We've been asked for a wave-basin model by an integrator who fits out one customer's test basin. The customer is planning a manned research platform that drifts upright like a giant fishing float, and wants to see how it rides before paying for steel. Scale is 1:50. The ship draws 75 m, stands 30 m out of the water and weighs 875 t. Its deckhouse is about 11 m long, 8.5 m wide and 14 m high, with at least 4.5 m of air under it. It has two wings that swing from abeam to 60 degrees aft, and three small wind turbines. We set wings and turbines by hand between runs. No drive.

The basin is fresh water. Draught has to come out within 5 mm and the model upright within half a degree, at any wing angle. Heave period should be over 5 s at model scale. In the model storm each wing sees 1.5 N and 0.39 N m at its hinge, and heel must stay under 10 degrees on the basin's three soft mooring lines. People will bump it: 50 N at a wing tip may cost a screw, not a wing. One leak mustn't put the deckhouse in the water. The crane lifts it by one point, at 140 N. With the wings spread it goes through a 1 m gate, and no package may be longer than 1.9 m. The cameras follow four reflective 20 mm balls with M4 threads. Inside goes a 3 V motion recorder that runs 80 hours and reports by radio, because a cable would hold the model back.

We'll build one a year and I'd like to sell it for about €15,000, so keep parts and labour under €8,000. We're a small prototype shop for light metalwork and plastics. We can't lay up carbon fibre, and we have one welder.

The designer's answer:

**What the scale fixes**

At 1:50 the draught is 1,500 mm, the height above water 600 mm and the mass 875,000 / 50³ = 7.0 kg. In fresh water the model must therefore displace 7.0 l. The air gap must be at least 90 mm; I put the keel of the deckhouse 108 mm up.

The load cases are the storm on the wings, a 50 N shove at a wing tip, the 140 N lift and a flooded member. Waves set the motion, so no axis needs a motor.

**A slim waterline over a deep float**

A plain tube that displaces 7 l over 1,500 mm has a section of 4,670 mm². Its heave stiffness is 46 N/m and its period 2π√(7/46) = 2.5 s, half of what is asked. The volume has to sit below the surface, with little cutting it.

I use three 16 x 1 mm aluminium legs on an 85 mm triangle, braced by 6 x 1 mm tubes. Legs and diagonals cut the surface with 735 mm², which gives 7.2 N/m and 6.2 s before any water that moves along. Most of the buoyancy is a foam float, 125 mm across and 460 mm long, centred 600 mm down. It is split in three segments that go in between the legs, held by three lined hose clips. The clips stand 80 mm apart round the middle, away from the welded rungs, because they spring the legs in a little.

The price of a slim waterline is sensitivity: 1 g sinks the model 1.4 mm.

**Ballast that follows the wings**

A stainless foot plate and three 10 mm discs bring the centre of gravity to an estimated 590 mm above the foot, 230 mm under the metacentre. Righting is 7 x 9.81 x 0.23 x sin 1° = 0.28 N m a degree.

Swinging both wings from abeam to 60° moves about 0.05 kg m aft. Fixed ballast would leave the model leaning, so the discs are slotted and slide 10 to 38 mm toward the bow. They weigh about 2.5 kg, and 1 mm is worth roughly 0.08°.

Nine 46 g trim weights clamp low on the legs. Four of 5.4 g sit 186 mm under the surface, where an arm reaches them afloat. One small weight is 6.5 mm of draught, so the nearest step is within 3.3 mm.

A large mass of stainless steel touching the aluminium legs would corrode them in the water. The legs' lower plugs are PVC and run on through the ballast, and the weight carriers are acetal. The small mooring eyes do sit in aluminium, and need a look between test series.

**Legs that may leak**

From the waterline to the keel there are only 73 ml of reserve: 65 in the legs and 8 in the braces. An empty leg holds about 246 ml; flooded, it would put the deckhouse in the water. A 13 mm closed-cell cord in the 14 mm bore cuts that to 34 ml, plus some 22 ml in the braces that vent into that leg. The vent holes let one air test prove the welds of a whole face.

**A top that comes off**

In one piece the model is 2.1 m long, too much for the package. I split it at the leg tops, at 1,680 mm. The legs enter sleeves in the deckhouse, and three M5 screws clamp an aluminium flange onto their plugs. The front plug has a 19 mm collar that fits only the front sleeve, so the top goes on one way.

The deckhouse is two nylon shells, 1.4 mm thick, stiffened by three 3 mm plywood formers. Its deck unscrews with wheelhouse and mast on it. A 3 mm sponge ring in a 2 mm groove seals it, inboard of nine M3 screws.

The lifting eye stands behind the wheelhouse, 110 mm aft of the centre line of the legs. On the roof it would hang the model within 2° of plumb, but the pull would run through bonded window posts and take the place of a marker. At the transom it stands on the shell's rim, and the model hangs about 5° off plumb.

An insert there could pull out of the nylon and drop 7 kg among the people at the basin. The eye has a 30 mm thread instead, which goes through the rim and the top plywood former into a cap nut, welded under a 2 mm steel plate. The plate is bonded to the former and presses it up against the shell. The closed nut and epoxy on the hole's bare wood keep the water out; grease keeps stainless from seizing on stainless.

**Wings set by hand**

Separate hinge brackets would each have to put a wing's whole moment into a 1.4 mm wall. One 4 mm aluminium bar runs right through the deckhouse for each pair of hinge pins. A 50 N shove at 359 mm is 18 N m, which the two walls take as about 120 N each, with the push itself added at the near one; the bar's 12 mm waist then sees about 140 MPa, against a yield of 240.

Fixed notches would hold only chosen angles. An M4 screw through a curved slot clamps any angle, and a 1.5 mm index hole repeats 45°. Greased and at 0.6 N m it presses with 0.6 / (0.15 x 0.004) = 1,000 N, so two faces at 8.5 mm hold 2 x 0.12 x 1,000 x 0.0085 = 2.0 N m, five times the storm. A tip force of about 6 N slips it, which protects the wing until the screw meets the end of its slot.

Each wing is a frame of 5 x 1 mm tube round a flat 3 mm middle rail. Welding the rail throughout would soften it where the moment is high. The posts are bonded in its holes instead, and only its far end is welded. It tapers from 16 to 9 mm with the moment: at the second post outboard of the root post, 50 N x 235 mm over 82 mm³ is 144 MPa.

The rail runs right out to the tip post. A 5 mm rod welded into the last bay would start to yield at an estimated 35 N and give at 60. The rail is 7 mm wide there, to clear the tip plate, and even alone it takes 50 N x 61 mm over 24.5 mm³, or some 125 MPa, against a yield of 240. The tubes bend with it, which puts at most 125 x 2.5 / 3.5 = 90 MPa on their welds; softened by welding, they bear about 105.

**Turbines that stay put**

Three 62 mm rings turn on shoulder screws. Each screw squeezes a 2 mm O-ring by a fifth against the hub, so a ring stays where it is left without a lock.

**Processes for one model a year**

Carbon tube would make lighter wings, but we can't lay it up, and bought-in work or moulds would have to come out of the €8,000. Frames are sawn, notched and TIG-welded aluminium; equal walls of 1 mm suit one welder. Flat pieces are laser-cut. The shells, deck, wheelhouse, roof, rings and logger box are sintered nylon, since they combine thin walls with ledges and sockets; paint seals them. The float is routed PVC foam under glass and epoxy.

Markers, clips, cells, eyes, inserts and screws are bought.

**A recorder without a cable**

The logger has its own gasketed box on the middle former, with two AAA cells and a radio. Its two battery leads end in a keyed plug inside the box. I estimate 11 mA, so 80 hours take 0.88 Ah, close to what an alkaline AAA cell holds. One marker sits at each wing tip, one on the roof and one on the foredeck.

**Order of work and service**

The lattice is welded, straightened, air-tested and painted before cords and plugs go in. Float, mooring eyes, ballast and trim weights follow. The deckhouse is bonded round its formers and hinge bars, with rods through the pin holes to line them up, and is then screwed to the legs. Logger, deck and wings come last. For new cells the lifting eye and the deck come off, and two screws free the logger. Moving the ballast discs means taking the model out of the water.

**Check against the brief**

- Draught and height: 1,500 and 2,100 mm, met by layout. Within 5 mm: the weights' step allows 3.3 mm; to be tested afloat. Near 20 °C each degree of warming takes up to 1.5 g of lift, or 2 mm, so it must be trimmed at the temperature of the test.
- Mass 7.0 kg: an estimate. Paint, epoxy and the steel's exact density may add some 0.16 kg, and trim weights then come off. To be weighed.
- Deckhouse 224 x 170 x 282 mm against about 220 x 170 x 280, met. Air gap 107 mm under the drain bung against 90, met.
- Wings abeam to 60° aft, met. Upright within 0.5°: by estimate the discs level it at 14 mm abeam and 36 mm at 60°, within their 10 to 38, but they must be reset out of the water when the sweep changes, or the model leans by up to 1.8°; to be tested. Whether the buyer can work that way is still to be asked.
- Heave period 6.2 s, met by calculation; a decay test has yet to confirm it.
- Storm: the clamp holds about 2.0 N m against 0.39. Some 4.3 N on wings and deckhouse, with the mooring eyes 100 mm under the surface, heels the model just under 7°, against 10. Both to be tested. What the waves add to that heel isn't shown, and must be worked out before release.
- 50 N at a wing tip: met by calculation, with 144 MPa at most in the middle rail against 240, and 90 at the softened welds against about 105; to be tested. The locking screw is near yield in shear (18 N m / 8.5 mm over 8.8 mm² = 240 MPa), so a full shove may cost that screw.
- One leak: 56 ml against 73, met for one leg in still water, with 28 mm of air left; in waves to be tested. A higher crest can reach the keel, so we must ask how high the waves run, and may need fuller cores in legs and braces. Two flooded legs would wet the deckhouse.
- Lift at 140 N: to be proof-loaded before the model hangs over anyone. The eye pulls on steel, but from the former down the pull still passes through the nylon shells and their bonds, whose stress has to be calculated first.
- Gate: 899 mm with the wings abeam against 1,000, met. Longest piece to pack 1,680 mm, which leaves 220 mm for its crate, met.
- Four markers and no cable, met. Recorder at 3 V, met; 80 hours to be tested, with little margin: if the measured current is over 11 mA, it needs a slower radio rate or larger cells.
- Cost: not costed, so the €8,000 is still open; parts, bought-in work and hours must be added up before we quote.

design.py (build123d, millimetres) builds the pieces and their assembly, and ends with product, the parts list, where each made piece names the folder of its shop programs. Its other words: bodies: what moves as one, the first standing still; joins: how the copies of a body hold; joints: a tree, each at 0 in the pose drawn; holds_by: the pair that keeps a setting, or hand, or load; stops: copies that meet at the end of a range; rocks: how it rocks; cables: drawn only; order: each copy with the way it comes from, and how far; show: about six seconds of the product at work; stands: false if it is held, hung or bolted down; yearly: how many are made in a year; spec: the ratings, loads, sizes and flows of such a product; balances: it walks, flies, swims or balances. Part 1 of 2:

FILE: design.py
"""Polar Pod wave-basin model: an unpowered spar that floats upright, tracked by its four marker balls."""

import math
from functools import cache
from typing import NamedTuple

from build123d import *


# z = 0 is the underside of the foot plate, the z axis is the lattice's centre line, and the bow points to -y.
WATERLINE = 1500  # draught
METACENTRE_Z = 820  # 230 above the centre of gravity
HEEL_RANGE = 10
SIDES = (1, -1)  # right, left

# Stock holes
CLEAR = {2.5: 2.9, 3: 3.4, 4: 4.5, 5: 5.5, 10: 10.5}
SINK = {3: 6.7, 5: 11.2}  # heads of ISO 10642 screws
INSERT_HOLE, INSERT_LENGTH, INSERT_SPARE = {2.5: 3.5, 3: 4}, {2.5: 4, 3: 4}, 2
WASHER = {2.5: (2.7, 6, 0.5), 4: (4.3, 9, 0.8), 10: (10.5, 20, 2)}  # ISO 7089
PILOT_D = 1.7  # for 2.2 tapping screws
PIN_D, PIN_FREE = 3, 3.05  # ISO 2338 dowels, and the reamed holes that they slip into
GLUE_LINE, PRINT_PLAY, LEAD_IN = 0.1, 0.3, 0.3
VENT_D = 1.5  # lets the air out of closed tubes while they are welded

# Lattice
LEG_D, LEG_WALL, LEG_PITCH = 16, 1, 85
LEG_ANGLES = (-90, 30, 150)
LEG_RADIUS = LEG_PITCH / math.sqrt(3)
FOOT_D, FOOT_T = 120, 8
LEG_TOP = 1680  # inside the deckhouse
PLUG_SPIGOT, PLUG_COLLAR, PLUG_TAP, PLUG_DRILL, PLUG_CHAMFER = 20, 2, 14, 17, 0.6
PLUG_D = LEG_D - 2 * LEG_WALL - 2 * GLUE_LINE
KEY_D, ISOLATOR_COLLAR = 19, 34  # collars of the front leg's top plug, and of the three lower plugs
LEG_FOOT = FOOT_T + ISOLATOR_COLLAR
LEG_LENGTH = LEG_TOP - PLUG_COLLAR - LEG_FOOT
CORE_D = 13  # stock foam cord, which slides freely down a welded leg
BRACE_D, TOP_RUNG = 6, 1526
BRACE_WALL = LEG_WALL  # equal walls weld without burning through
BAY, DIAGONAL_SLOPE = 85, 40
LOW_RUNG, LOWER_BAYS, UPPER_BAYS = 130, 6, 4  # under and over the float
BAYS = [LOW_RUNG + k * BAY for k in range(LOWER_BAYS)] + [TOP_RUNG - k * BAY for k in range(UPPER_BAYS, 0, -1)]
RUNG_LEVELS = sorted({*BAYS, *(z + BAY for z in BAYS)})
RISE = LEG_PITCH * math.tan(math.radians(DIAGONAL_SLOPE))

# Float, collars and eyes
FLOAT_D, FLOAT_LENGTH, FLOAT_DEPTH, FLOAT_GAP = 125, 460, 600, 1.2  # of the foam, before it is skinned
FLOAT_SKIN, LEG_PAINT = 0.2, 0.03
FLOAT_APEX = FLOAT_GAP / 2 / math.sin(math.radians(60))
FLOAT_GROOVE = 18  # skinned, it leaves 0.77 on each side of a painted leg, for the bow of the welded lattice
GROOVE_SHIFT = (FLOAT_GROOVE - LEG_D) / 2 - FLOAT_SKIN - LEG_PAINT  # only the groove's floor bears on the leg
FLOAT_Z = WATERLINE - FLOAT_DEPTH - FLOAT_LENGTH / 2
# The straps keep to the float's middle, away from the rungs, where the legs give without harm.
STRAP_WIDTH, STRAP_T, STRAP_PITCH, STRAP_BITE = 12, 1.7, 80, 0.1  # band and rubber liner; the bite is the liner's give
COLLAR_LENGTH, COLLAR_HEIGHT, COLLAR_T, EYE_CAP_T = 34, 12, 12, 20
COLLAR_GAP, COLLAR_SCREWS = 0.8, 24
FLOAT_COLLARS = [(a, WATERLINE - FLOAT_DEPTH + s * ((FLOAT_LENGTH + COLLAR_HEIGHT) / 2 + FLOAT_SKIN)) for s in (1, -1) for a in LEG_ANGLES]
# The mooring lines pull close under the surface: the storm's 4.3 N on wings and deckhouse heel it under 7 degrees.
EYE_COLLARS = [(a, BAYS[-2] + BAY / 2) for a in LEG_ANGLES]

# Ballast
BALLAST_D, BALLAST_T, BALLAST_DISCS, BALLAST_PLAY, BALLAST_STUD = 125, 10, 3, 0.5, 55
BALLAST_BIAS, BIAS_RANGE = 32, (10, 38)  # the discs slide toward the bow, against the swept wings: 14 levels it abeam, 36 at full sweep
STACK_TOP = FOOT_T + BALLAST_DISCS * BALLAST_T

# Trim. As drawn it weighs and displaces 7.0 kg, and 1 g in the water sinks it 1.4 mm.
# Weights sit on carriers that clamp to any leg in any bay: their number sets the draught, their leg the list (0.5 degrees each way),
# and their bay the centre of gravity (up to 80 higher) and the pitch inertia.
TRIM_D, TRIM_T, TRIMS = 50, 3, 3  # on each lower carrier; as many again are cut as spares, so 0.36 kg can go on or come off
FINE_D, FINE_T, FINES = 30, 1, 4  # on the upper carrier, within an arm's reach afloat; with as many spares they fill the step of one trim weight
CARRIERS = [*((a, BAYS[0] + BAY / 2) for a in LEG_ANGLES), (LEG_ANGLES[0], BAYS[-3] + BAY / 2)]
CARRIER_STUD, CARRIER_THREAD, CARRIER_NUT = 45, 10, 4.7

# Deckhouse; outlines are the right half, from stem to transom
KEEL_Z, STEP_Z, KNUCKLE_Z, DECK_Z, DEADRISE = 1608, 1722, 1789, 1890, 37
STEM, CHINE, BEAM, TRANSOM = (12, -104), (61, -65), (85, 40), (62, 120)
STEP_Y, TOP_SCALE = 4, 0.865  # above the knuckle the outline shrinks toward the transom
HEEL = (52, 48)  # stern corner of the lower body
OUTLINE = (STEM, CHINE, BEAM, TRANSOM)
LOWER_OUTLINE = (STEM, CHINE, (CHINE[0] + (BEAM[0] - CHINE[0]) * (STEP_Y - CHINE[1]) / (BEAM[1] - CHINE[1]), STEP_Y), HEEL)
SKIN, DECK_T = 1.4, 1.5
RIM_Z = DECK_Z - DECK_T
LEDGE, LEDGE_T, LIP_DEPTH, SLOT_PAD = 7.5, 1.4, 5, 15
SLOT_PLAY = 0.2  # over and under a wing bracket, filled with epoxy
SHELF_LEDGE_T = 2.4  # the model hangs from it when it is lifted
SLEEVE_PLAY, SLEEVE_WALL, DRAIN_D, DRAIN_Y = 0.5, 1.5, 4, -92
SLEEVE_BORES = [d + 2 * SLEEVE_PLAY for d in (KEY_D, LEG_D, LEG_D)]
LIFT_Y, LIFT_BOSS_D, LIFT_PAD_D = 110, 14, 11  # the lifting eye stands behind the wheelhouse
LIFT_PLATE, LIFT_PLATE_T, LIFT_THREAD = (30, 12), 2, 30  # the plate under the upper former, and the eye's thread down to its nut
LIFT_RIM = 23  # so far from the transom the rim is as deep as its bosses, and spreads the eye's pull
# Each deck screw with the heading from it to the deck's edge: at the stem, at the corners, and before and behind the mast
STEM_SCREW, CORNER_SCREWS, MAST_SCREWS = (0, -68, -90), ((48, -37, -32), (49, 114, 53)), ((63, 30, -13), (61, 75, 16))
DECK_SCREW_SEATS = [STEM_SCREW, *((s * x, y, 90 - s * (90 - way)) for x, y, way in CORNER_SCREWS + MAST_SCREWS for s in SIDES)]
DECK_SCREWS = [(x, y) for x, y, _ in DECK_SCREW_SEATS]
DECK_PAD_D, DECK_PAD, DECK_BOSS_DEPTH = 7, 1.5, 9
HATCH_RIM, SEAL_INSET, HATCH_CORNER = 7, 3.5, 1  # the rim under the deck and the middle of its gasket, from the edge
GASKET_WIDTH, GASKET_T, GROOVE_WIDTH, GROOVE_DEPTH = 3, 3, 3.8, 2  # of deck and logger
RIB_T, RIB_DEPTH = 1.5, 8  # under the deck
FLANGE_T, FLANGE_EDGE, FLANGE_WINDOW, FLANGE_DOWELS = 2, 12, 30, ((0, -28), (0, 26))
FLANGE_SEAT_R = FLANGE_EDGE + PRINT_PLAY + SLEEVE_WALL
FORMER_T, FORMER_INSET, FORMER_RIM, END_PAD = 3, 3.5, 14, 12
FLOOR_Z = LEG_TOP + FLANGE_T
SCREW_TUBE_D, SCREW_TUBE_WALL, SCREW_TUBE_LENGTH = 8, 1, 108
FLOOR_WINDOW, FLOOR_WINDOWS = 36, ((40, -24), (-40, -24), (0, 0))
BRIDGE = (-58, 50)  # the logger's shelf across the middle former

# Wheelhouse
HOUSE_Y, HOUSE_SIDES, SILL_R, EAVES_R = 46, 8, 35, 42
COAMING, HOUSE_HEIGHT = 4, 35
HOUSE_WALL, HOUSE_SPIGOT, SPIGOT_T = 2.4, 3, 1.2
HOUSE_POST, HOUSE_RAIL, PANE_T, PANE_LAP = 4, 1.5, 1, 1.5
HOUSE_Z = DECK_Z + COAMING
ROOF_D, ROOF_RIM, ROOF_HEIGHT = 103, 2, 14
ROOF_T, ROOF_OPENING, ROOF_BOSS = 1.2, 66, 3
ROOF_Z = HOUSE_Z + HOUSE_HEIGHT
FACET = math.pi / HOUSE_SIDES
PANE_LEAN = math.atan((EAVES_R - SILL_R) * math.cos(FACET) / HOUSE_HEIGHT)

# Markers
MARKER_D, MARKER_SEAT, MARKER_THREAD = 20, 7, 10
MARKER_RISE = math.sqrt(MARKER_D**2 - MARKER_SEAT**2) / 2
DECK_MARKER_Y, MARKER_PAD, MARKER_PAD_D = -45, 1.5, 10
WING_MARKER = (323, 1885)
MARKER_FOOT_D, MARKER_FOOT_TOP, MARKER_FOOT_HEIGHT, MARKER_FOOT_RIM = 14, 8, 11, 2

MAST_Y, MAST_SPAN, MAST_D, MAST_WALL = 53, 117, 6, 1
CROSSBAR_Z, YARD_Z, RING_PITCH = 1987, 2063, 82.5
MAST_SOCKET, SOCKET_D = 12, 11
NACELLE_D, NACELLE_LENGTH, NACELLE_NOSE, NACELLE_TAIL, NACELLE_SEAT = 8, 18, 11, 2, 0.5
RING_D, RIM_WIDTH, RIM_T, HUB_D, HUB_T = 62, 2.5, 3, 8, 4.4
SPOKES, SPOKE_ROOT, SPOKE_TIP = 3, (5, 4), (3, 2.4)  # width and thickness
SHOULDER_D, SHOULDER, SHOULDER_HEAD, SHOULDER_THREAD = 4, 6, (6, 3), (3, 4)  # of the ring's screw
FRICTION_CORD, FRICTION_GAP = 2, SHOULDER - HUB_T  # an O-ring, squeezed by a fifth
NACELLE_TAP, NACELLE_DRILL = 5.5, 7.5
HUBS = ((-RING_PITCH, YARD_Z), (0, YARD_Z + (MAST_D + NACELLE_D) / 2 - NACELLE_SEAT), (RING_PITCH, YARD_Z))

# Wings; a wing's own x runs outboard from its hinge
HINGE_X, HINGE_Y, SWEEP = 88, 58, 45
SWEEP_RANGE = (0, 60)  # from abeam
WING_D = 5
WING_WALL = 1
ROOT_X, POST_PITCH, POSTS, TIP_BAY = 10, 57, 5, 64
BOOM_Z, TIP_Z, RAIL_Z, SHOULDER_Z, TOP_Z = 1782, 1839, 1869, 1911, 1947
POST_X = [ROOT_X + k * POST_PITCH for k in range(POSTS + 1)]
TIP_X = POST_X[-1] + TIP_BAY
# The tip stay ends a tube's width over the middle rail, which so meets the upright tip post.
RIM = ((ROOT_X, BOOM_Z), (ROOT_X, SHOULDER_Z), (POST_X[1], TOP_Z), (POST_X[-1], TOP_Z), (TIP_X, RAIL_Z + WING_D), (TIP_X, TIP_Z))
BOOM_SLOPE = math.atan2(TIP_Z - BOOM_Z, TIP_X - ROOT_X)
POST_Z = [BOOM_Z + (x - ROOT_X) * math.tan(BOOM_SLOPE) for x in POST_X]
PLATE_T, TIP_T = 0.5, 0.8
VANE_CHORD, VANE_ANGLE, VANE_FOOT, VANE_HEAD = 55, 106, 2, 1
VANE_CORNER, VANE_SETBACK = 2, 3
TAB_INSET, TAB_NOTCH, TAB_LAP, VANE_NOTCH = 12, 8, 1.5, 8
RAIL_WIDTH, POST_HOLE = (16, 9), WING_D + 2 * GLUE_LINE  # the flat middle rail, at the hinge and at the last post
TOOTH_REACH, TOOTH_ROOT, TOOTH_TIP, TOOTH_HEEL = 18, 9, 3, 2  # behind each post
TIP_PLATE_GAP = 3.5

# Wing hinges
HINGE_PIN, HINGE_FREE, PIN_PROUD = 4, 4.05, 1  # ISO 8745 pins, the lugs' reamed holes, and a pin's end under its bracket
LOWER_PIN, UPPER_PIN = 12, 10  # the lower one enters its lug first
BRACKET_T, BRACKET_WIDTH, BRACKET_NOSE, BRACKET_TAPER = 4, 16, 5, 6
BRACKET_LENGTH, BRACKET_WAIST, BRACKET_SCREW, PAD_WIDTH = 46, 12, 36, 24  # lengths from the hinge
LUG_T, LUG_WIDTH, LUG_END = 3, 9, 1.5
ROOT_BLEND = 12  # from the quadrant into the rail
QUADRANT_R, QUADRANT_SPAN, LOCK_D, LOCK_R, LOCK_SLOT = 13, (75, 218), 4, 8.5, 4.6
INDEX_D, INDEX_R, INDEX_ANGLE = 1.5, 7, 130  # a drill shank through lug and bracket repeats the sweep
BRACKET_TOPS, LUG_LIFT = (1783, RAIL_Z - LUG_T / 2), 1  # the upper lug carries the wing, the lower stands clear
MIDDLE_Z, UPPER_Z = BRACKET_TOPS  # each former lies on its brackets

# Inertial logger with a radio
ROOM, ROOM_R, BOX_WALL = (58, 62, 25), 4, 1.5
BOX_HEIGHT = BOX_WALL + ROOM[2]
BOX_SCREWS, BOX_COLUMN, BOX_FLANGE, LID_T = (67, 71), 7, 3.5, 4
BOX_PEGS, BOX_PEG_D = [(s * BOX_SCREWS[0] / 2, s * BOX_SCREWS[1] / 2) for s in SIDES], 3
BOX_EARS, EAR_WIDTH, EAR_T = [(s * 20, -s * 43) for s in SIDES], 8, 2.5
T_NUT, T_NUT_FLANGE = (4, 2.8), (10, 0.8)  # M3
GASKET_OFFSET = 3
BOARD, BOARD_T, BOARD_R, BOARD_HOLES, BOARD_X = (28, 56), 1.6, 2, (21, 49), 14
BOARD_HOLE, BOARD_POST, BOARD_POST_D = 2.4, 5, 5
BOARD_Z = BOX_WALL + BOARD_POST
HOLDER, HOLDER_AT, HOLDER_RIB = (25, 53, 12), (-15, -2.5), 2  # takes two AAA (LR03) cells
CELL_D, CELL_LENGTH, CELL_BAY, CELL_LIPS, CELL_PITCH, CELL_Z = 10.3, 44.3, 10.6, 9.7, 11.5, 7
SOCKET, SOCKET_AT, SOCKET_WALL, LEAD_PITCH, LEAD_D = (5.9, 4.5, 6), (0, 20), 0.5, 2, 1.2  # JST PH, 2 ways
PLUG_HEAD, PLUG_FRICTION, LEAD_BEND = 1.8, 0.04, 4.5
LOGGER_Z = MIDDLE_Z + FORMER_T
PLUG_Z = BOARD_Z + BOARD_T + SOCKET[2] + PLUG_HEAD

UP = (Align.CENTER, Align.CENTER, Align.MIN)
DOWN = (Align.CENTER, Align.CENTER, Align.MAX)
ABOVE, BELOW, FORE, AFT, RIGHT, LEFT = (0, 0, 1), (0, 0, -1), (0, -1, 0), (0, 1, 0), (1, 0, 0), (-1, 0, 0)


def polar(radius, degrees):
    return (radius * math.cos(math.radians(degrees)), radius * math.sin(math.radians(degrees)))


def heading(a, b):
    return math.degrees(math.atan2(b[1] - a[1], b[0] - a[0]))


LEGS = [polar(LEG_RADIUS, a) for a in LEG_ANGLES]


def mouths(part, d, ends=(0, -1)):
    """The mouths of the upright bores of that diameter: lowest (0), highest (-1) or both."""
    levels = part.edges().filter_by(GeomType.CIRCLE).filter_by(lambda e: abs(2 * e.radius - d) < 1e-3).group_by(Axis.Z)
    return [edge for end in ends for edge in levels[end]]


# ---------------------------------------------------------------- tubes and rods


class Strut(NamedTuple):
    """A rod or tube along x from node to node, with saddles for the tubes that it meets."""

    d: float
    wall: float
    length: float
    onto: float  # diameter of the tubes that it meets
    start: tuple = (0,)  # their leans from square, about y
    end: tuple = (0,)
    seat: float = 0  # y of one more tube, which lies across its middle
    vents: tuple = ()  # x of each, and the way that it faces

    @property
    def stock(self):
        """Sawn ends: short of the nodes, so that the saddles' ears keep a land."""
        trim = max(self.onto / 4, (self.onto - self.d) / 2)
        return (trim if self.start else 0, self.length - trim)

    @property
    def saddles(self):
        ends = [(0, 0, lean) for lean in self.start] + [(self.length, 0, lean) for lean in self.end]
        return ends + ([(self.length / 2, self.seat, 0)] if self.seat else [])


class Spar(NamedTuple):
    """One side of a wing's rim, along x from corner to corner, mitred at both."""

    length: float
    start: float
    end: float
    vents: tuple = ()


def vent_places(size):
    return [Plane((x, 0, 0), z_dir=way) for x, way in size.vents]


def strut(size):
    first, last = size.stock
    with BuildPart() as part:
        with BuildSketch(Plane.YZ.offset(first)):
            Circle(size.d / 2)
            if size.wall:
                Circle(size.d / 2 - size.wall, mode=Mode.SUBTRACT)
        extrude(amount=last - first)
        for x, y, lean in size.saddles:
            with Locations(Pos(x, y) * Rot(0, lean, 0) * Rot(0, 0, 0 if x > size.length / 2 else 180)):
                Cylinder(size.onto / 2, 4 * size.onto, mode=Mode.SUBTRACT)
        for place in vent_places(size):
            with Locations(place):
                Cylinder(VENT_D / 2, size.d, align=UP, mode=Mode.SUBTRACT)
    return part.part


def spar(size):
    with BuildPart() as part:
        with BuildSketch(Plane.YZ.offset(-WING_D)):
            Circle(WING_D / 2)
            Circle(WING_D / 2 - WING_WALL, mode=Mode.SUBTRACT)
        extrude(amount=size.length + 2 * WING_D)
        split(bisect_by=Plane((0, 0, 0), z_dir=(*polar(1, size.start), 0)))
        split(bisect_by=Plane((size.length, 0, 0), z_dir=(*polar(1, 180 - size.end), 0)))
        for place in vent_places(size):
            with Locations(place):
                Cylinder(VENT_D / 2, WING_D, align=UP, mode=Mode.SUBTRACT)
    return part.part


SIDES_OF_RIM = list(zip(RIM, RIM[1:] + RIM[:1]))
HEADINGS = [heading(a, b) for a, b in SIDES_OF_RIM]
MITRES = [(HEADINGS[k - 1] - HEADINGS[k]) % 360 / 2 for k in range(len(RIM))]
ROOT_POST, ROOT_STAY, TOP_RAIL, TIP_STAY, TIP_POST, BOOM = (
    Spar(math.dist(a, b), MITRES[k], MITRES[(k + 1) % len(RIM)]) for k, (a, b) in enumerate(SIDES_OF_RIM)
)
# A vent lies under each post; the one in the tip bay opens to the air, and is stopped with epoxy after welding.
BOOM = BOOM._replace(vents=tuple(((TIP_X - x) / math.cos(BOOM_SLOPE), FORE) for x in (TIP_X - TIP_BAY / 2, *POST_X[1:])))
POST_HEADS = {1: (0, -HEADINGS[1]), POSTS: (0, -HEADINGS[3])}  # the end posts meet a stay as well
WING_POSTS = {
    k: Strut(WING_D, WING_WALL, TOP_Z - POST_Z[k], WING_D, (-math.degrees(BOOM_SLOPE),), POST_HEADS.get(k, (0,)))
    for k in range(1, POSTS + 1)
}
RUNG = Strut(BRACE_D, BRACE_WALL, LEG_PITCH, LEG_D)
DIAGONAL = Strut(BRACE_D, BRACE_WALL, LEG_PITCH / math.cos(math.radians(DIAGONAL_SLOPE)), LEG_D, (DIAGONAL_SLOPE,), (DIAGONAL_SLOPE,))
MAST_POST = Strut(MAST_D, MAST_WALL, YARD_Z - DECK_Z + MAST_SOCKET, MAST_D, start=())
CROSSBAR = Strut(MAST_D, MAST_WALL, MAST_SPAN, MAST_D, vents=((MAST_SPAN / 2, ABOVE),))
CENTRE_POST = Strut(MAST_D, MAST_WALL, YARD_Z - CROSSBAR_Z, MAST_D)
YARD_VENTS = tuple((RING_PITCH + k * MAST_SPAN / 2, FORE) for k in (-1, 0, 1))  # into the three posts
YARD = Strut(MAST_D, MAST_WALL, 2 * RING_PITCH, NACELLE_D, seat=HUBS[1][1] - YARD_Z, vents=YARD_VENTS)


# ---------------------------------------------------------------- lattice, float and ballast


def diagonal_height(bay, x):
    """Of a diagonal's axis, x from the leg at which it starts; the diagonals rise and fall in turn."""
    return BAYS[bay] + BAY / 2 + (-1) ** bay * RISE * (x / LEG_PITCH - 1 / 2)


LEG_VENTS = sorted(z - LEG_FOOT for z in (*RUNG_LEVELS, *(diagonal_height(bay, LEG_D / 2) for bay in range(len(BAYS)))))


def make_leg():
    """A row of holes places the braces of one face and vents them into the leg, so that one air test proves all their welds."""
    with BuildPart() as part:
        with BuildSketch():
            Circle(LEG_D / 2)
            Circle(LEG_D / 2 - LEG_WALL, mode=Mode.SUBTRACT)
        extrude(amount=LEG_LENGTH)
        with Locations(*(Plane((0, 0, z), z_dir=RIGHT) for z in LEG_VENTS)):
            Cylinder(VENT_D / 2, LEG_D, align=UP, mode=Mode.SUBTRACT)
    return part.part


def make_rung():
    return strut(RUNG)


def make_diagonal():
    return strut(DIAGONAL)


def plug(collar_d, collar):
    """Seals a leg; its blind M5 thread takes the foot plate or the top flange."""
    with BuildPart() as part:
        Cylinder(collar_d / 2, collar, align=DOWN)
        Cylinder(PLUG_D / 2, collar + PLUG_SPIGOT, align=DOWN)
        levels = part.edges().filter_by(GeomType.CIRCLE).group_by(Axis.Z)
        chamfer(levels[0] + levels[-1], PLUG_CHAMFER)
        Hole(5 / 2, PLUG_TAP)
        Hole(4.2 / 2, PLUG_DRILL)
    return part.part


def make_leg_plug():
    return plug(LEG_D, PLUG_COLLAR)


def make_key_plug():
    """On the front leg; its collar enters only the front sleeve, so the deckhouse goes on one way."""
    return plug(KEY_D, PLUG_COLLAR)


def make_isolator():
    """A leg's lower plug, which runs on through the ballast: no metal joins the stainless foot to the aluminium lattice."""
    return plug(LEG_D, ISOLATOR_COLLAR)


def make_foot_plate():
    """Part of the ballast; the stud is locked in its M10 thread."""
    with BuildPart() as part:
        Cylinder(FOOT_D / 2, FOOT_T, align=UP)
        with Locations(*(Pos(x, y) * Rot(180, 0, 0) for x, y in LEGS)):
            CounterSinkHole(CLEAR[5] / 2, SINK[5] / 2, counter_sink_angle=90)
        Hole(10 / 2)
    return part.part


def make_ballast_disc():
    """Slides fore and aft on slots for the stud and the front leg, and between the rear legs."""
    way = LEG_D + 2 * BALLAST_PLAY
    with BuildPart() as part:
        with BuildSketch():
            Circle(BALLAST_D / 2)
            for y, width in ((0, 10 + 2 * BALLAST_PLAY), (LEGS[0][1], way)):
                SlotCenterPoint((0, y + sum(BIAS_RANGE) / 2), (0, y + BIAS_RANGE[0]), width, mode=Mode.SUBTRACT)
            x, y = LEGS[1]
            with Locations(*((s * (x + (BALLAST_D - way) / 2), y + BIAS_RANGE[0] + (BALLAST_D - way) / 2) for s in SIDES)):
                RectangleRounded(BALLAST_D, BALLAST_D, way / 2, mode=Mode.SUBTRACT)
        extrude(amount=BALLAST_T)
    return part.part


def washer(bore, outside, thickness):
    with BuildPart() as part:
        with BuildSketch():
            Circle(outside / 2)
            Circle(bore / 2, mode=Mode.SUBTRACT)
        extrude(amount=thickness)
    return part.part


def make_trim_weight():
    """46 g, and 40 g in the water."""
    return washer(CLEAR[5], TRIM_D, TRIM_T)


def make_fine_weight():
    """5.4 g, worth 6.5 mm of draught."""
    return washer(CLEAR[5], FINE_D, FINE_T)


def make_float_segment():
    """A third of the float: 263 g for 1.78 l once skinned, weighed before and after a day's soak.

    The straps seat the floors of its grooves on two legs, then close the segments on each other; the grooves' sides stay clear.
    """
    # Rigid closed-cell PVC foam of 130 kg/m3 (grade H130); glass cloth in epoxy on all its faces, 0.27 kg/m2, brings it to 150 kg/m3.
    # These are the sizes of the foam: the skin lies outside them, and grooves, gaps and collars leave room for it.
    with BuildPart() as part:
        with BuildSketch():
            Circle(FLOAT_D / 2)
            with Locations((FLOAT_APEX, 0)):
                Polygon((0, 0), polar(2 * FLOAT_D, -60), polar(2 * FLOAT_D, 60), align=None, mode=Mode.INTERSECT)
            for angle in (-60, 60):
                x, y = polar(LEG_RADIUS, angle)
                SlotCenterPoint((x - LEG_D, y), (x - GROOVE_SHIFT, y), FLOAT_GROOVE, mode=Mode.SUBTRACT)
        extrude(amount=FLOAT_LENGTH)
    return part.part


def collar_half(thickness, holes):
    """Half of a split collar round a leg, which runs along y; z points away from the split."""
    with BuildPart() as part:
        with BuildSketch(Plane.XY.offset(COLLAR_GAP / 2)):
            Rectangle(COLLAR_LENGTH, COLLAR_HEIGHT)
            for x, d in holes:
                with Locations((x, 0)):
                    Circle(d / 2, mode=Mode.SUBTRACT)
        extrude(amount=thickness)
        Cylinder(LEG_D / 2, COLLAR_HEIGHT, rotation=(90, 0, 0), mode=Mode.SUBTRACT)
    return part.part


COLLAR_HOLES = [(s * COLLAR_SCREWS / 2, 3) for s in SIDES]
CAP_HOLES = [(s * COLLAR_SCREWS / 2, CLEAR[3]) for s in SIDES]
EYE_CAP_HOLES = [*CAP_HOLES, (0, 5)]


def make_collar():
    return collar_half(COLLAR_T, COLLAR_HOLES)


def make_collar_cap():
    return collar_half(COLLAR_T, CAP_HOLES)


def make_eye_collar():
    """Aluminium, so that its grip lasts: 640 N on the leg, with its screws at 0.5 N m."""
    return collar_half(COLLAR_T, COLLAR_HOLES)


def make_eye_cap():
    return collar_half(EYE_CAP_T, EYE_CAP_HOLES)


def make_carrier_cap():
    """Takes the stud for the weights; acetal, which keeps their stainless steel off the leg."""
    return collar_half(EYE_CAP_T, EYE_CAP_HOLES)


# ---------------------------------------------------------------- deckhouse


def plan(half, inset=0.0):
    """The whole outline from its right half, drawn in by inset."""
    with BuildSketch() as sketch:
        Polygon(*half, *((-x, y) for x, y in reversed(half)), align=None)
        if inset:
            offset(amount=-inset, kind=Kind.INTERSECTION)
    return sketch.sketch


def outline_at(z):
    factor = 1 - (1 - TOP_SCALE) * max(z - KNUCKLE_Z, 0) / (DECK_Z - KNUCKLE_Z)
    return [(x * factor, TRANSOM[1] + (y - TRANSOM[1]) * factor) for x, y in OUTLINE]


def band(half, z, outer, inner):
    """A strip round the outline at height z, between two insets."""
    with BuildSketch(Plane.XY.offset(z)) as sketch:
        add(plan(half, outer))
        add(plan(half, inner), mode=Mode.SUBTRACT)
    return sketch.sketch


@cache
def lower_form(inset):
    """Upright facets over a V bottom with a flat keel; the stern overhangs above the step."""
    keel = STEM[0] - inset * math.tan(math.radians(DEADRISE / 2))
    run, rise = polar(KNUCKLE_Z - KEEL_Z, DEADRISE)
    with BuildPart() as form:
        with BuildSketch(Plane.XY.offset(KEEL_Z)):
            add(plan(LOWER_OUTLINE, inset))
        extrude(amount=STEP_Z + inset - KEEL_Z)
        with BuildSketch(Plane.XY.offset(STEP_Z + inset)):
            add(plan(OUTLINE, inset))
        extrude(amount=KNUCKLE_Z - STEP_Z - inset)
        with BuildSketch(Plane.XZ):
            add(plan([(keel, KEEL_Z + inset), (keel + run, KEEL_Z + inset + rise), (keel + run, KNUCKLE_Z)]))
        extrude(amount=2 * TRANSOM[1], both=True, mode=Mode.INTERSECT)
    return form.part


@cache
def upper_form(inset, low=KNUCKLE_Z, high=RIM_Z):
    """The facets that lean in from the knuckle to the deck."""
    with BuildPart() as form:
        for z in (low, high):
            with BuildSketch(Plane.XY.offset(z)):
                add(plan(outline_at(z), inset))
        loft(ruled=True)
    return form.part


def bracket_slots(top):
    with BuildSketch(Plane.YZ) as sketch:
        with Locations((HINGE_Y, top - BRACKET_T / 2)):
            Rectangle(BRACKET_WIDTH + 2 * PRINT_PLAY, BRACKET_T + 2 * SLOT_PLAY)
    return sketch.sketch


def pad_strips(grow=0.0):
    """Where the walls have pads that centre a former: at the wing bracket's slots, at the stem and at the transom."""
    with BuildSketch() as sketch:
        with Locations((0, HINGE_Y)):
            Rectangle(2 * HINGE_X, PAD_WIDTH + grow)
        Rectangle(END_PAD + grow, 2 * TRANSOM[1])
    return sketch.sketch


def deck_ears(grow):
    """The land round each deck screw and round the lifting eye, open to the deck's edge."""
    with BuildSketch() as sketch:
        for (x, y, way), d in (*((seat, DECK_PAD_D) for seat in DECK_SCREW_SEATS), ((0, LIFT_Y, 90), LIFT_PAD_D)):
            with Locations(Pos(x, y) * Rot(0, 0, way)):
                SlotCenterPoint((d, 0), (0, 0), d + 2 * grow)
    return sketch.sketch


def hatch(inset):
    """What lies within a line that runs round the rim, that far from its edge, and passes inboard of every screw."""
    with BuildSketch() as sketch:
        add(plan(outline_at(RIM_Z), inset + HATCH_CORNER))
        add(deck_ears(inset + HATCH_CORNER), mode=Mode.SUBTRACT)
        offset(amount=HATCH_CORNER)
    return sketch.sketch


def hatch_track(middle, width):
    with BuildSketch() as sketch:
        add(hatch(middle - width / 2))
        add(hatch(middle + width / 2), mode=Mode.SUBTRACT)
    return sketch.sketch


def make_lower_shell():
    """Watertight, for 3 l of reserve buoyancy. Sleeves take the legs; ledges take the formers, and pads centre the middle one.

    Each sleeve ends in a seat on which the flange is bonded, with a fence round the flange's corner that centres it on the sleeves.
    """
    with BuildPart() as part:
        add(lower_form(0))
        add(lower_form(SKIN), mode=Mode.SUBTRACT)
        extrude(band(LOWER_OUTLINE, FLOOR_Z, SKIN / 2, LEDGE), amount=-LEDGE_T)
        extrude(band(OUTLINE, MIDDLE_Z, SKIN / 2, LEDGE), amount=-SHELF_LEDGE_T)
        with BuildSketch(Plane.XY.offset(KNUCKLE_Z)):
            add(plan(OUTLINE, SKIN / 2))
            add(plan(OUTLINE, FORMER_INSET - PRINT_PLAY), mode=Mode.SUBTRACT)
            add(pad_strips(), mode=Mode.INTERSECT)
        extrude(amount=-SLOT_PAD)
        for lead in (0, 2 * LEAD_IN):
            with BuildSketch(Plane.XY.offset(KNUCKLE_Z - 2 * LEAD_IN + lead)):
                add(plan(OUTLINE, FORMER_INSET - PRINT_PLAY - lead))
        loft(ruled=True, mode=Mode.SUBTRACT)
        with BuildPart():
            with BuildSketch(Plane.XY.offset(KEEL_Z)):
                for leg, bore in zip(LEGS, SLEEVE_BORES):
                    with Locations(leg):
                        Circle(bore / 2 + SLEEVE_WALL)
                for angle in LEG_ANGLES[1:]:  # webs lead the lifting eye's pull from the walls to the rear sleeves
                    with Locations(Rot(0, 0, angle) * Pos(LEG_RADIUS, 0)):
                        Rectangle(LEG_RADIUS, SLEEVE_WALL, align=(Align.MIN, Align.CENTER))
            extrude(amount=LEG_TOP - KEEL_Z)
            add(lower_form(SKIN / 2), mode=Mode.INTERSECT)
        with Locations(*((x, y, LEG_TOP) for x, y in LEGS)):
            Cylinder(FLANGE_SEAT_R, LEDGE_T, align=DOWN)
        with BuildSketch(Plane.XY.offset(LEG_TOP)):
            with Locations(*LEGS):
                Circle(FLANGE_SEAT_R)
            RegularPolygon(LEG_RADIUS + FLANGE_EDGE / 2, len(LEGS), major_radius=False, rotation=LEG_ANGLES[0] + 180, mode=Mode.SUBTRACT)
        extrude(amount=FLANGE_T)
        with Locations(*((x, y, LEG_TOP) for x, y in LEGS)):
            Cylinder(FLANGE_EDGE + PRINT_PLAY, FLANGE_T, align=UP, mode=Mode.SUBTRACT)
        with Locations(*((x, y, FLOOR_Z) for x, y in LEGS)):
            Cone(FLANGE_EDGE + PRINT_PLAY, FLANGE_EDGE + PRINT_PLAY + 2 * LEAD_IN, 2 * LEAD_IN, align=DOWN, mode=Mode.SUBTRACT)
        for leg, bore in zip(LEGS, SLEEVE_BORES):
            with Locations((*leg, KEEL_Z)):
                Cylinder(bore / 2, LEG_TOP - KEEL_Z, align=UP, mode=Mode.SUBTRACT)
        with Locations((*LEGS[0], KEEL_Z)):
            Cone(SLEEVE_BORES[0] / 2 + 2 * LEAD_IN, SLEEVE_BORES[0] / 2, 2 * LEAD_IN, align=UP, mode=Mode.SUBTRACT)
        with Locations((0, DRAIN_Y, KEEL_Z)):
            Cylinder(DRAIN_D / 2, SKIN, align=UP, mode=Mode.SUBTRACT)
        extrude(bracket_slots(BRACKET_TOPS[0]), amount=HINGE_X, both=True, mode=Mode.SUBTRACT)
    return part.part


def make_upper_shell():
    """Its lip is bonded into the lower shell at the knuckle. Four pads lean in with the walls, and centre the former as it meets its ledge.

    The rim has a groove for the deck's gasket; the holes for the deck's screws are blind, and lie outside it.
    So does the lifting eye's, which runs on through the former and ends in a cap nut.
    """
    ledge_z = UPPER_Z + FORMER_T
    with BuildPart() as part:
        add(upper_form(0))
        add(upper_form(SKIN, KNUCKLE_Z + LEDGE_T), mode=Mode.SUBTRACT)
        with BuildSketch(Plane.XY.offset(KNUCKLE_Z + LEDGE_T)):
            add(plan(OUTLINE, 2 * SKIN + PRINT_PLAY))
        extrude(amount=-LEDGE_T, mode=Mode.SUBTRACT)
        extrude(band(OUTLINE, KNUCKLE_Z, SKIN + PRINT_PLAY, 2 * SKIN + PRINT_PLAY), amount=-LIP_DEPTH)
        chamfer(part.faces().sort_by(Axis.Z)[0].outer_wire().edges(), 2 * LEAD_IN)
        with BuildSketch(Plane.XY.offset(KNUCKLE_Z)):
            add(pad_strips(3 * PRINT_PLAY))
        extrude(amount=-LIP_DEPTH, mode=Mode.SUBTRACT)
        extrude(band(outline_at(ledge_z), ledge_z, SKIN / 2, LEDGE), amount=LEDGE_T)
        with BuildPart():
            with BuildSketch(Plane.XY.offset(ledge_z)):
                add(pad_strips())
            extrude(amount=-SLOT_PAD)
            add(upper_form(SKIN / 2), mode=Mode.INTERSECT)
            add(upper_form(FORMER_INSET - PRINT_PLAY), mode=Mode.SUBTRACT)
        with BuildPart():
            with BuildSketch(Plane.XY.offset(RIM_Z)):
                add(plan(OUTLINE))
                add(hatch(HATCH_RIM), mode=Mode.SUBTRACT)
            extrude(amount=-GROOVE_DEPTH - LEDGE_T)
            with BuildSketch(Plane.XY.offset(RIM_Z)):
                with Locations((0, TRANSOM[1])):
                    Rectangle(2 * TRANSOM[0], LIFT_RIM, align=(Align.CENTER, Align.MAX))
                add(hatch(HATCH_RIM), mode=Mode.SUBTRACT)
                add(deck_ears(SKIN))
            extrude(amount=-DECK_BOSS_DEPTH)
            add(upper_form(SKIN / 2), mode=Mode.INTERSECT)
        with BuildSketch(Plane.XY.offset(RIM_Z)):
            with Locations((0, LIFT_Y)):
                Circle(LIFT_BOSS_D / 2)
                Rectangle(LIFT_BOSS_D, TRANSOM[1] - SKIN / 2 - LIFT_Y, align=(Align.CENTER, Align.MIN))
        extrude(amount=ledge_z - RIM_Z)
        with BuildSketch(Plane.XY.offset(RIM_Z)):
            add(hatch_track(SEAL_INSET, GROOVE_WIDTH))
        extrude(amount=-GROOVE_DEPTH, mode=Mode.SUBTRACT)
        with Locations(*((x, y, RIM_Z) for x, y in DECK_SCREWS)):
            CounterBoreHole(INSERT_HOLE[3] / 2, DECK_PAD_D / 2, DECK_PAD, DECK_PAD + INSERT_LENGTH[3] + INSERT_SPARE)
        with Locations((0, LIFT_Y, RIM_Z)):
            CounterBoreHole(CLEAR[5] / 2, LIFT_PAD_D / 2, DECK_PAD, RIM_Z - UPPER_Z)
        chamfer(mouths(part, INSERT_HOLE[3], [-1]), LEAD_IN)
        extrude(bracket_slots(BRACKET_TOPS[1]), amount=HINGE_X, both=True, mode=Mode.SUBTRACT)
    return part.part


def make_deck_gasket():
    """One ring of soft closed-cell sponge. The deck squeezes it by a third, with 0.15 N a mm, as its pads seat on the inserts."""
    with BuildPart() as part:
        extrude(hatch_track(SEAL_INSET, GASKET_WIDTH), amount=GASKET_T)
    return part.part


def octagon(radius, inset=0.0):
    """The wheelhouse's outline, one corner to the bow."""
    with BuildSketch() as sketch:
        RegularPolygon(radius - inset / math.cos(FACET), HOUSE_SIDES)
    return sketch.sketch


def spigot(radius):
    with BuildSketch() as sketch:
        add(octagon(radius, HOUSE_WALL + PRINT_PLAY))
        add(octagon(radius, HOUSE_WALL + PRINT_PLAY + SPIGOT_T), mode=Mode.SUBTRACT)
    return sketch.sketch


def make_deck():
    """Comes off with wheelhouse and mast, to reach all inside. No hole in it leads into the hull but that of the marker's bonded stud.

    A lip enters the hatch and keeps the edge flat on the gasket, between screws 69 apart at most; a rib joins the mast's sockets,
    and webs lead their moment to the screws before and behind them.
    """
    with BuildPart() as part:
        add(upper_form(0, RIM_Z, DECK_Z))
        with BuildSketch(Plane.XY.offset(DECK_Z)):
            with Locations((0, HOUSE_Y)):
                add(octagon(SILL_R))
                add(octagon(SILL_R, HOUSE_WALL), mode=Mode.SUBTRACT)
        extrude(amount=COAMING)
        with BuildSketch(Plane.XY.offset(RIM_Z)):
            with Locations((0, MAST_Y)):
                Rectangle(2 * BEAM[0], MAST_SCREWS[1][1] - MAST_SCREWS[0][1])
                Rectangle(MAST_SPAN, 2 * BEAM[0], mode=Mode.SUBTRACT)
                Rectangle(2 * BEAM[0], RIB_T)
            add(hatch(HATCH_RIM + PRINT_PLAY + RIB_T / 2), mode=Mode.INTERSECT)
            add(hatch_track(HATCH_RIM + PRINT_PLAY + RIB_T / 2, RIB_T))
        extrude(amount=-RIB_DEPTH)
        chamfer(part.faces().sort_by(Axis.Z)[0].outer_wire().edges(), LEAD_IN)
        with Locations(*((s * MAST_SPAN / 2, MAST_Y, DECK_Z) for s in SIDES)):
            Cylinder(SOCKET_D / 2, MAST_SOCKET + DECK_T, align=DOWN)
            Hole(MAST_D / 2 + PRINT_PLAY, MAST_SOCKET)
        chamfer(mouths(part, MAST_D + 2 * PRINT_PLAY, [-1]), LEAD_IN)
        with Locations((0, DECK_MARKER_Y, DECK_Z + MARKER_PAD)):
            Cylinder(MARKER_PAD_D / 2, MARKER_PAD, align=DOWN)
            Hole(CLEAR[4] / 2)
        with Locations(*((x, y, DECK_Z) for x, y in DECK_SCREWS)):
            Cylinder(DECK_PAD_D / 2 - PRINT_PLAY, DECK_T + DECK_PAD, align=DOWN)
            CounterSinkHole(CLEAR[3] / 2, SINK[3] / 2, counter_sink_angle=90)
        with Locations((0, LIFT_Y, DECK_Z)):
            Cylinder(LIFT_PAD_D / 2 - PRINT_PLAY, DECK_T + DECK_PAD, align=DOWN)
            Hole(CLEAR[5] / 2)
    return part.part


def make_top_flange():
    """Bears on the three leg plugs and carries the floor former; the fences of the sleeves hold its corners within 0.35."""
    with BuildPart() as part:
        with BuildSketch():
            Polygon(*LEGS, align=None)
            offset(amount=FLANGE_EDGE)
            Circle(FLANGE_WINDOW / 2, mode=Mode.SUBTRACT)
        extrude(amount=FLANGE_T)
        with Locations(*LEGS):
            Hole(CLEAR[5] / 2)
        with Locations(*FLANGE_DOWELS):
            Hole(PIN_FREE / 2)
        chamfer(mouths(part, PIN_FREE, [-1]), LEAD_IN)
    return part.part


def make_screw_tube():
    """Brings a flange screw's head up over the middle former, and keeps the screw when the deckhouse is off."""
    return washer(SCREW_TUBE_D - 2 * SCREW_TUBE_WALL, SCREW_TUBE_D, SCREW_TUBE_LENGTH)


def make_floor_former():
    with BuildPart() as part:
        with BuildSketch():
            add(plan(LOWER_OUTLINE, FORMER_INSET))
            with Locations(*FLOOR_WINDOWS):
                Circle(FLOOR_WINDOW / 2, mode=Mode.SUBTRACT)
            with Locations(*LEGS):
                Circle(SCREW_TUBE_D / 2 + GLUE_LINE, mode=Mode.SUBTRACT)
            with Locations(*FLANGE_DOWELS):
                Circle(PIN_D / 2 + GLUE_LINE, mode=Mode.SUBTRACT)
        extrude(amount=FORMER_T)
    return part.part


def wing_former(z):
    """A ring with a pad on each side, to which the wing bracket is bonded."""
    reach = HINGE_X - BRACKET_LENGTH - FORMER_T
    with BuildSketch() as sketch:
        add(plan(outline_at(z), FORMER_INSET))
        with BuildSketch(mode=Mode.SUBTRACT):
            add(plan(outline_at(z), FORMER_RIM))
            with Locations(*((s * (reach + BRACKET_LENGTH / 2), HINGE_Y) for s in SIDES)):
                RectangleRounded(BRACKET_LENGTH, PAD_WIDTH, FORMER_T, mode=Mode.SUBTRACT)
        with Locations(*((s * (HINGE_X - BRACKET_SCREW), HINGE_Y) for s in SIDES)):
            Circle(CLEAR[2.5] / 2, mode=Mode.SUBTRACT)
    return sketch.sketch


def make_middle_former():
    """Carries the logger and the lower wing bracket, and steadies the screw tubes."""
    with BuildPart() as part:
        with BuildSketch():
            add(wing_former(MIDDLE_Z))
            with BuildSketch():
                add(plan(OUTLINE, FORMER_RIM))
                with Locations((0, sum(BRIDGE) / 2)):
                    Rectangle(2 * BEAM[0], BRIDGE[1] - BRIDGE[0], mode=Mode.INTERSECT)
            Circle(FLOOR_WINDOW / 2, mode=Mode.SUBTRACT)
            with Locations(*LEGS):
                Circle(SCREW_TUBE_D / 2 + GLUE_LINE, mode=Mode.SUBTRACT)
            with Locations(*BOX_PEGS):
                Circle(BOX_PEG_D / 2 + PRINT_PLAY, mode=Mode.SUBTRACT)
            with Locations(*BOX_EARS):
                Circle(T_NUT[0] / 2, mode=Mode.SUBTRACT)
        extrude(amount=FORMER_T)
    return part.part


def make_upper_former():
    """Backs the lifting eye's plate at the transom; epoxy seals the bare wood of the eye's hole."""
    with BuildPart() as part:
        with BuildSketch():
            add(wing_former(UPPER_Z + FORMER_T))
            with Locations((0, LIFT_Y)):
                Rectangle(*LIFT_PLATE)
                Circle(CLEAR[5] / 2, mode=Mode.SUBTRACT)
        extrude(amount=FORMER_T)
    return part.part


def make_lift_plate():
    """Presses the upper former against the shell when the model hangs; the eye's cap nut is welded under it, all round."""
    with BuildPart() as part:
        with BuildSketch():
            Rectangle(*LIFT_PLATE)
            Circle(CLEAR[5] / 2, mode=Mode.SUBTRACT)
        extrude(amount=-LIFT_PLATE_T)
    return part.part


# ---------------------------------------------------------------- wheelhouse


def pane_outline(inset):
    """A window on its facet: x across, y up the slope from the sill."""
    slope = HOUSE_HEIGHT / math.cos(PANE_LEAN)
    heights = (HOUSE_RAIL, slope - HOUSE_RAIL)
    return plan([((SILL_R + (EAVES_R - SILL_R) * y / slope) * math.sin(FACET) - HOUSE_POST / 2, y) for y in heights], inset)


PANE_PLACES = [
    Rot(0, 0, (k + 0.5) * 360 / HOUSE_SIDES) * Pos(0, -SILL_R * math.cos(FACET)) * Rot(90 + math.degrees(PANE_LEAN), 0, 0)
    for k in range(HOUSE_SIDES)
]


def make_wheelhouse():
    """Posts and rails that lean outward, with a rebate for each pane."""
    with BuildPart() as part:
        for inset, mode in ((0, Mode.ADD), (HOUSE_WALL, Mode.SUBTRACT)):
            for radius, z in ((SILL_R, 0), (EAVES_R, HOUSE_HEIGHT)):
                with BuildSketch(Plane.XY.offset(z)):
                    add(octagon(radius, inset))
            loft(ruled=True, mode=mode)
        with BuildSketch():
            add(octagon(SILL_R, HOUSE_WALL / 2))
            add(octagon(SILL_R, HOUSE_WALL + PRINT_PLAY + SPIGOT_T), mode=Mode.SUBTRACT)
        extrude(amount=SPIGOT_T)
        extrude(spigot(SILL_R), amount=-HOUSE_SPIGOT)
        chamfer(part.faces().sort_by(Axis.Z)[0].outer_wire().edges(), LEAD_IN)
        for inset, depth in ((0, PANE_T), (PANE_LAP, HOUSE_WALL + GLUE_LINE)):
            with BuildSketch(*(Plane(place) for place in PANE_PLACES)):
                add(pane_outline(inset))
            extrude(amount=-depth, mode=Mode.SUBTRACT)
    return part.part


def make_pane():
    with BuildPart() as part:
        extrude(pane_outline(PRINT_PLAY), amount=PANE_T)
    return part.part


def make_roof():
    """A shallow dome with a flat soffit, and a seat for the top marker."""
    rise = ROOF_HEIGHT - ROOF_RIM
    dome = ((ROOF_D / 2) ** 2 + rise**2) / (2 * rise)
    with BuildPart() as part:
        with BuildSketch(Plane.XZ):
            with Locations((0, ROOF_HEIGHT - dome)):
                Circle(dome)
            Rectangle(ROOF_D / 2, 2 * ROOF_HEIGHT, align=Align.MIN, mode=Mode.INTERSECT)
            with BuildSketch(mode=Mode.SUBTRACT):
                Rectangle(ROOF_OPENING / 2, ROOF_HEIGHT, align=Align.MIN)
                with Locations((0, ROOF_T)):
                    Rectangle(ROOF_D / 2 - 2 * ROOF_BOSS, ROOF_HEIGHT, align=Align.MIN)
                with Locations((0, ROOF_HEIGHT - dome)):
                    Circle(dome - ROOF_T, mode=Mode.INTERSECT)
        revolve(axis=Axis.Z)
        extrude(spigot(EAVES_R - SPIGOT_T / 2), amount=-HOUSE_SPIGOT)
        chamfer(part.faces().sort_by(Axis.Z)[0].outer_wire().edges(), LEAD_IN)
        with Locations((0, 0, ROOF_HEIGHT)):
            Cylinder(MARKER_PAD_D / 2, ROOF_BOSS, align=DOWN)
            Hole(CLEAR[4] / 2)
    return part.part


# ---------------------------------------------------------------- mast and rings


def make_mast_post():
    return strut(MAST_POST)


def make_crossbar():
    return strut(CROSSBAR)


def make_centre_post():
    return strut(CENTRE_POST)


def make_yard():
    """The top crossbar, with saddles for the three nacelles."""
    return strut(YARD)


def make_nacelle():
    with BuildPart() as part:
        Cylinder(NACELLE_D / 2, NACELLE_LENGTH, align=DOWN)
        fillet(part.edges().sort_by(Axis.Z)[0], NACELLE_TAIL)
        Hole(SHOULDER_THREAD[0] / 2, NACELLE_TAP)
        Hole(2.5 / 2, NACELLE_DRILL)
    return part.part


def make_ring():
    """The swept disc of a wind turbine: rim, hub and three tapered blades."""
    blade = RING_D / 2 - RIM_WIDTH / 2
    with BuildPart() as part:
        with BuildSketch():
            Circle(RING_D / 2)
            Circle(RING_D / 2 - RIM_WIDTH, mode=Mode.SUBTRACT)
        extrude(amount=RIM_T / 2, both=True)
        fillet(part.edges().filter_by(GeomType.CIRCLE), RIM_WIDTH / 3)
        with BuildPart(mode=Mode.PRIVATE) as spoke:
            for section, y in ((SPOKE_ROOT, 0), (SPOKE_TIP, blade)):
                with BuildSketch(Plane.XZ.offset(-y)):
                    Rectangle(*section)
            loft(ruled=True)
        with PolarLocations(0, SPOKES):
            add(spoke.part)
        Cylinder(HUB_D / 2, HUB_T)
        Hole((SHOULDER_D + PRINT_PLAY) / 2)
        chamfer(mouths(part, SHOULDER_D + PRINT_PLAY, [-1]), LEAD_IN)
    return part.part


# ---------------------------------------------------------------- wings


def make_root_post():
    return spar(ROOT_POST)


def make_root_stay():
    return spar(ROOT_STAY)


def make_top_rail():
    return spar(TOP_RAIL)


def make_tip_stay():
    return spar(TIP_STAY)


def make_tip_post():
    return spar(TIP_POST)


def make_boom():
    return spar(BOOM)


def make_post_a():
    return strut(WING_POSTS[1])


def make_post_b():
    return strut(WING_POSTS[2])


def make_post_c():
    return strut(WING_POSTS[3])


def make_post_d():
    return strut(WING_POSTS[4])


def make_post_e():
    return strut(WING_POSTS[5])


def vane(post):
    """A flat blade; x runs aft from its post, and y is the height over the middle rail.

    Two tabs lie on the post and the blade on the rail's tooth, which sets its angle; the notch sits on the tooth's heel.
    """
    foot, head = POST_Z[post] + VANE_FOOT - RAIL_Z, TOP_Z - VANE_HEAD - RAIL_Z
    with BuildPart() as part:
        with BuildSketch() as blade:
            with Locations((VANE_SETBACK, foot)):
                Rectangle(VANE_CHORD - VANE_SETBACK, head - foot, align=Align.MIN)
            fillet(blade.vertices().group_by(Axis.X)[-1], VANE_CORNER)
            with Locations((-TAB_LAP, foot + TAB_INSET)):
                Rectangle(TAB_LAP + VANE_SETBACK, head - foot - 2 * TAB_INSET, align=Align.MIN)
            Rectangle(2 * VANE_SETBACK, TAB_NOTCH, mode=Mode.SUBTRACT)  # clears the fillet round the post
            Rectangle(2 * VANE_NOTCH, LUG_T + 2 * GLUE_LINE, mode=Mode.SUBTRACT)
        extrude(amount=PLATE_T / 2, both=True)
    return part.part


def make_vane_a():
    return vane(1)


def make_vane_b():
    return vane(2)


def make_vane_c():
    return vane(3)


def make_vane_d():
    return vane(4)


def make_vane_e():
    return vane(5)


def make_tip_plate():
    """Closes the last bay, behind the tubes; its y is the height over the middle rail."""
    with BuildPart() as part:
        with BuildSketch():
            corners = [(POST_X[-1], POST_Z[-1]), RIM[5], RIM[4], RIM[3]]
            Polygon(*((x, z - RAIL_Z) for x, z in corners), align=None)
            offset(amount=WING_D / 4)
            split(bisect_by=Plane.YZ.offset(POST_X[-1] + TIP_PLATE_GAP))
            with Locations((WING_MARKER[0], WING_MARKER[1] - RAIL_Z)):
                Circle(CLEAR[4] / 2, mode=Mode.SUBTRACT)
        extrude(amount=TIP_T / 2, both=True)
    return part.part


def make_marker_foot():
    with BuildPart() as part:
        with BuildSketch(Plane.XZ):
            bore, base = CLEAR[4] / 2, MARKER_FOOT_D / 2
            top = MARKER_FOOT_HEIGHT
            Polygon((bore, 0), (base, 0), (base, MARKER_FOOT_RIM), (MARKER_FOOT_TOP / 2, top), (bore, top), align=None)
        revolve(axis=Axis.Z)
    return part.part


def make_lower_lug():
    """From the hinge pin to a saddle on the root post."""
    with BuildPart() as part:
        with BuildSketch():
            Circle(LUG_WIDTH / 2)
            Rectangle(ROOT_X - LUG_END, LUG_WIDTH, align=(Align.MIN, Align.CENTER))
            with Locations((ROOT_X, 0)):
                Circle(WING_D / 2, mode=Mode.SUBTRACT)
        extrude(amount=LUG_T / 2, both=True)
        Hole(HINGE_FREE / 2)
        chamfer(mouths(part, HINGE_FREE), LEAD_IN)
    return part.part


def make_quadrant_lug():
    """Runs on to the tip post as the wing's middle rail, and tapers with the moment; its holes space the posts, its teeth set the vanes.

    The posts are bonded in its holes and only its far end is welded, so it keeps its temper and a yield of 240 MPa.
    The locking screw clamps it through the slot, whose ends stop the wing. Greased and at 0.6 N m it holds 1.7 to 2.4 N m:
    four times what wind and waves ask, and 5 to 7 N at the tip. Against a stop, 50 N there is 18 N m: 145 MPa in the rail,
    170 of shear in the pin, and 240 in the screw, which is then near its yield and can be renewed.
    """
    play = math.degrees((LOCK_SLOT - LOCK_D) / 2 / LOCK_R)
    first, last = QUADRANT_SPAN
    root, tip, post, end = RAIL_WIDTH[0] / 2, RAIL_WIDTH[1] / 2, POST_X[-1], TIP_X - LUG_END
    neck = post + TIP_PLATE_GAP - 2 * GLUE_LINE  # from here on the tip plate lies against its edge
    flank, heel = -WING_D / 2, VANE_NOTCH - GLUE_LINE
    with BuildPart() as part:
        with BuildSketch() as outline:
            with BuildLine():
                edge = CenterArc((0, 0), QUADRANT_R, first, last - first)
                Polyline(edge @ 1, (ROOT_X, -root), (post, -tip), (end, -tip), (end, WING_D / 2),
                         (neck, WING_D / 2), (neck, tip), (post, tip), (ROOT_X, root), edge @ 0)
            make_face()
            fillet(outline.vertices().filter_by(lambda v: math.isclose(math.hypot(v.X, v.Y), QUADRANT_R)), LUG_END)
            fillet(outline.vertices().sort_by_distance((ROOT_X, root, 0))[0], ROOT_BLEND)
            with Locations(*(Pos(x, 0) * Rot(0, 0, VANE_ANGLE) for x in POST_X[1:])):
                Polygon((VANE_SETBACK, flank - TOOTH_HEEL), (heel, flank - TOOTH_HEEL), (heel, flank), (TOOTH_REACH, flank),
                        (TOOTH_REACH, flank + TOOTH_TIP), (VANE_SETBACK, flank + TOOTH_ROOT), align=None)
            with Locations(*((x, 0) for x in (*POST_X, TIP_X))):
                Circle(POST_HOLE / 2, mode=Mode.SUBTRACT)
            with BuildLine(mode=Mode.PRIVATE):
                path = CenterArc((0, 0), LOCK_R, 180 - SWEEP_RANGE[1] + play, SWEEP_RANGE[1] - SWEEP_RANGE[0] - 2 * play)
            SlotArc(path, LOCK_SLOT, mode=Mode.SUBTRACT)
        extrude(amount=LUG_T / 2, both=True)
        Hole(HINGE_FREE / 2)
        chamfer(mouths(part, HINGE_FREE), LEAD_IN)
        with Locations(polar(INDEX_R, INDEX_ANGLE - SWEEP)):
            Hole(INDEX_D / 2)
    return part.part


def on_bracket(x, y=0):
    """A point measured from the right hinge, and its twin at the left."""
    return [(s * (HINGE_X + x), y) for s in SIDES]


BRACKET_THREADS = {LOCK_D: on_bracket(-LOCK_R), 2.5: on_bracket(-BRACKET_SCREW)}
INDEX_HOLES = on_bracket(*polar(INDEX_R, INDEX_ANGLE))


def make_wing_bracket():
    """One bar through the deckhouse carries the hinge pins of both wings: 18 N m at a stop is 120 N at each slot, and 140 MPa in its waist."""
    flank = math.degrees(math.atan2(BRACKET_WIDTH / 2, -BRACKET_TAPER))
    flank -= math.degrees(math.acos(BRACKET_NOSE / math.hypot(BRACKET_WIDTH / 2, BRACKET_TAPER)))
    shoulder = HINGE_X - BRACKET_LENGTH
    side = [(HINGE_X - BRACKET_TAPER, BRACKET_WIDTH / 2), (shoulder, BRACKET_WIDTH / 2), (shoulder - BRACKET_TAPER, BRACKET_WAIST / 2), (0, BRACKET_WAIST / 2)]
    with BuildPart() as part:
        with BuildSketch():
            with BuildLine():
                nose = CenterArc((HINGE_X, 0), BRACKET_NOSE, -flank, 2 * flank)
                Polyline(nose @ 1, *side, *((x, -y) for x, y in reversed(side)), nose @ 0)
            make_face()
            mirror(about=Plane.YZ)
        extrude(amount=BRACKET_T / 2, both=True)
        with Locations(*on_bracket(0)):
            Hole(HINGE_PIN / 2)
        chamfer(mouths(part, HINGE_PIN), LEAD_IN)
        for d, points in (*BRACKET_THREADS.items(), (INDEX_D, INDEX_HOLES)):
            with Locations(*points):
                Hole(d / 2)
    return part.part


# ---------------------------------------------------------------- logger


def round_room(grow):
    with BuildSketch() as sketch:
        RectangleRounded(ROOM[0] + 2 * grow, ROOM[1] + 2 * grow, ROOM_R + grow)
    return sketch.sketch


def seal_track(width):
    with BuildSketch() as sketch:
        add(round_room(GASKET_OFFSET + width / 2))
        add(round_room(GASKET_OFFSET - width / 2), mode=Mode.SUBTRACT)
    return sketch.sketch


def lid_outline():
    with BuildSketch() as sketch:
        RectangleRounded(BOX_SCREWS[0] + BOX_COLUMN, BOX_SCREWS[1] + BOX_COLUMN, BOX_COLUMN / 2)
    return sketch.sketch
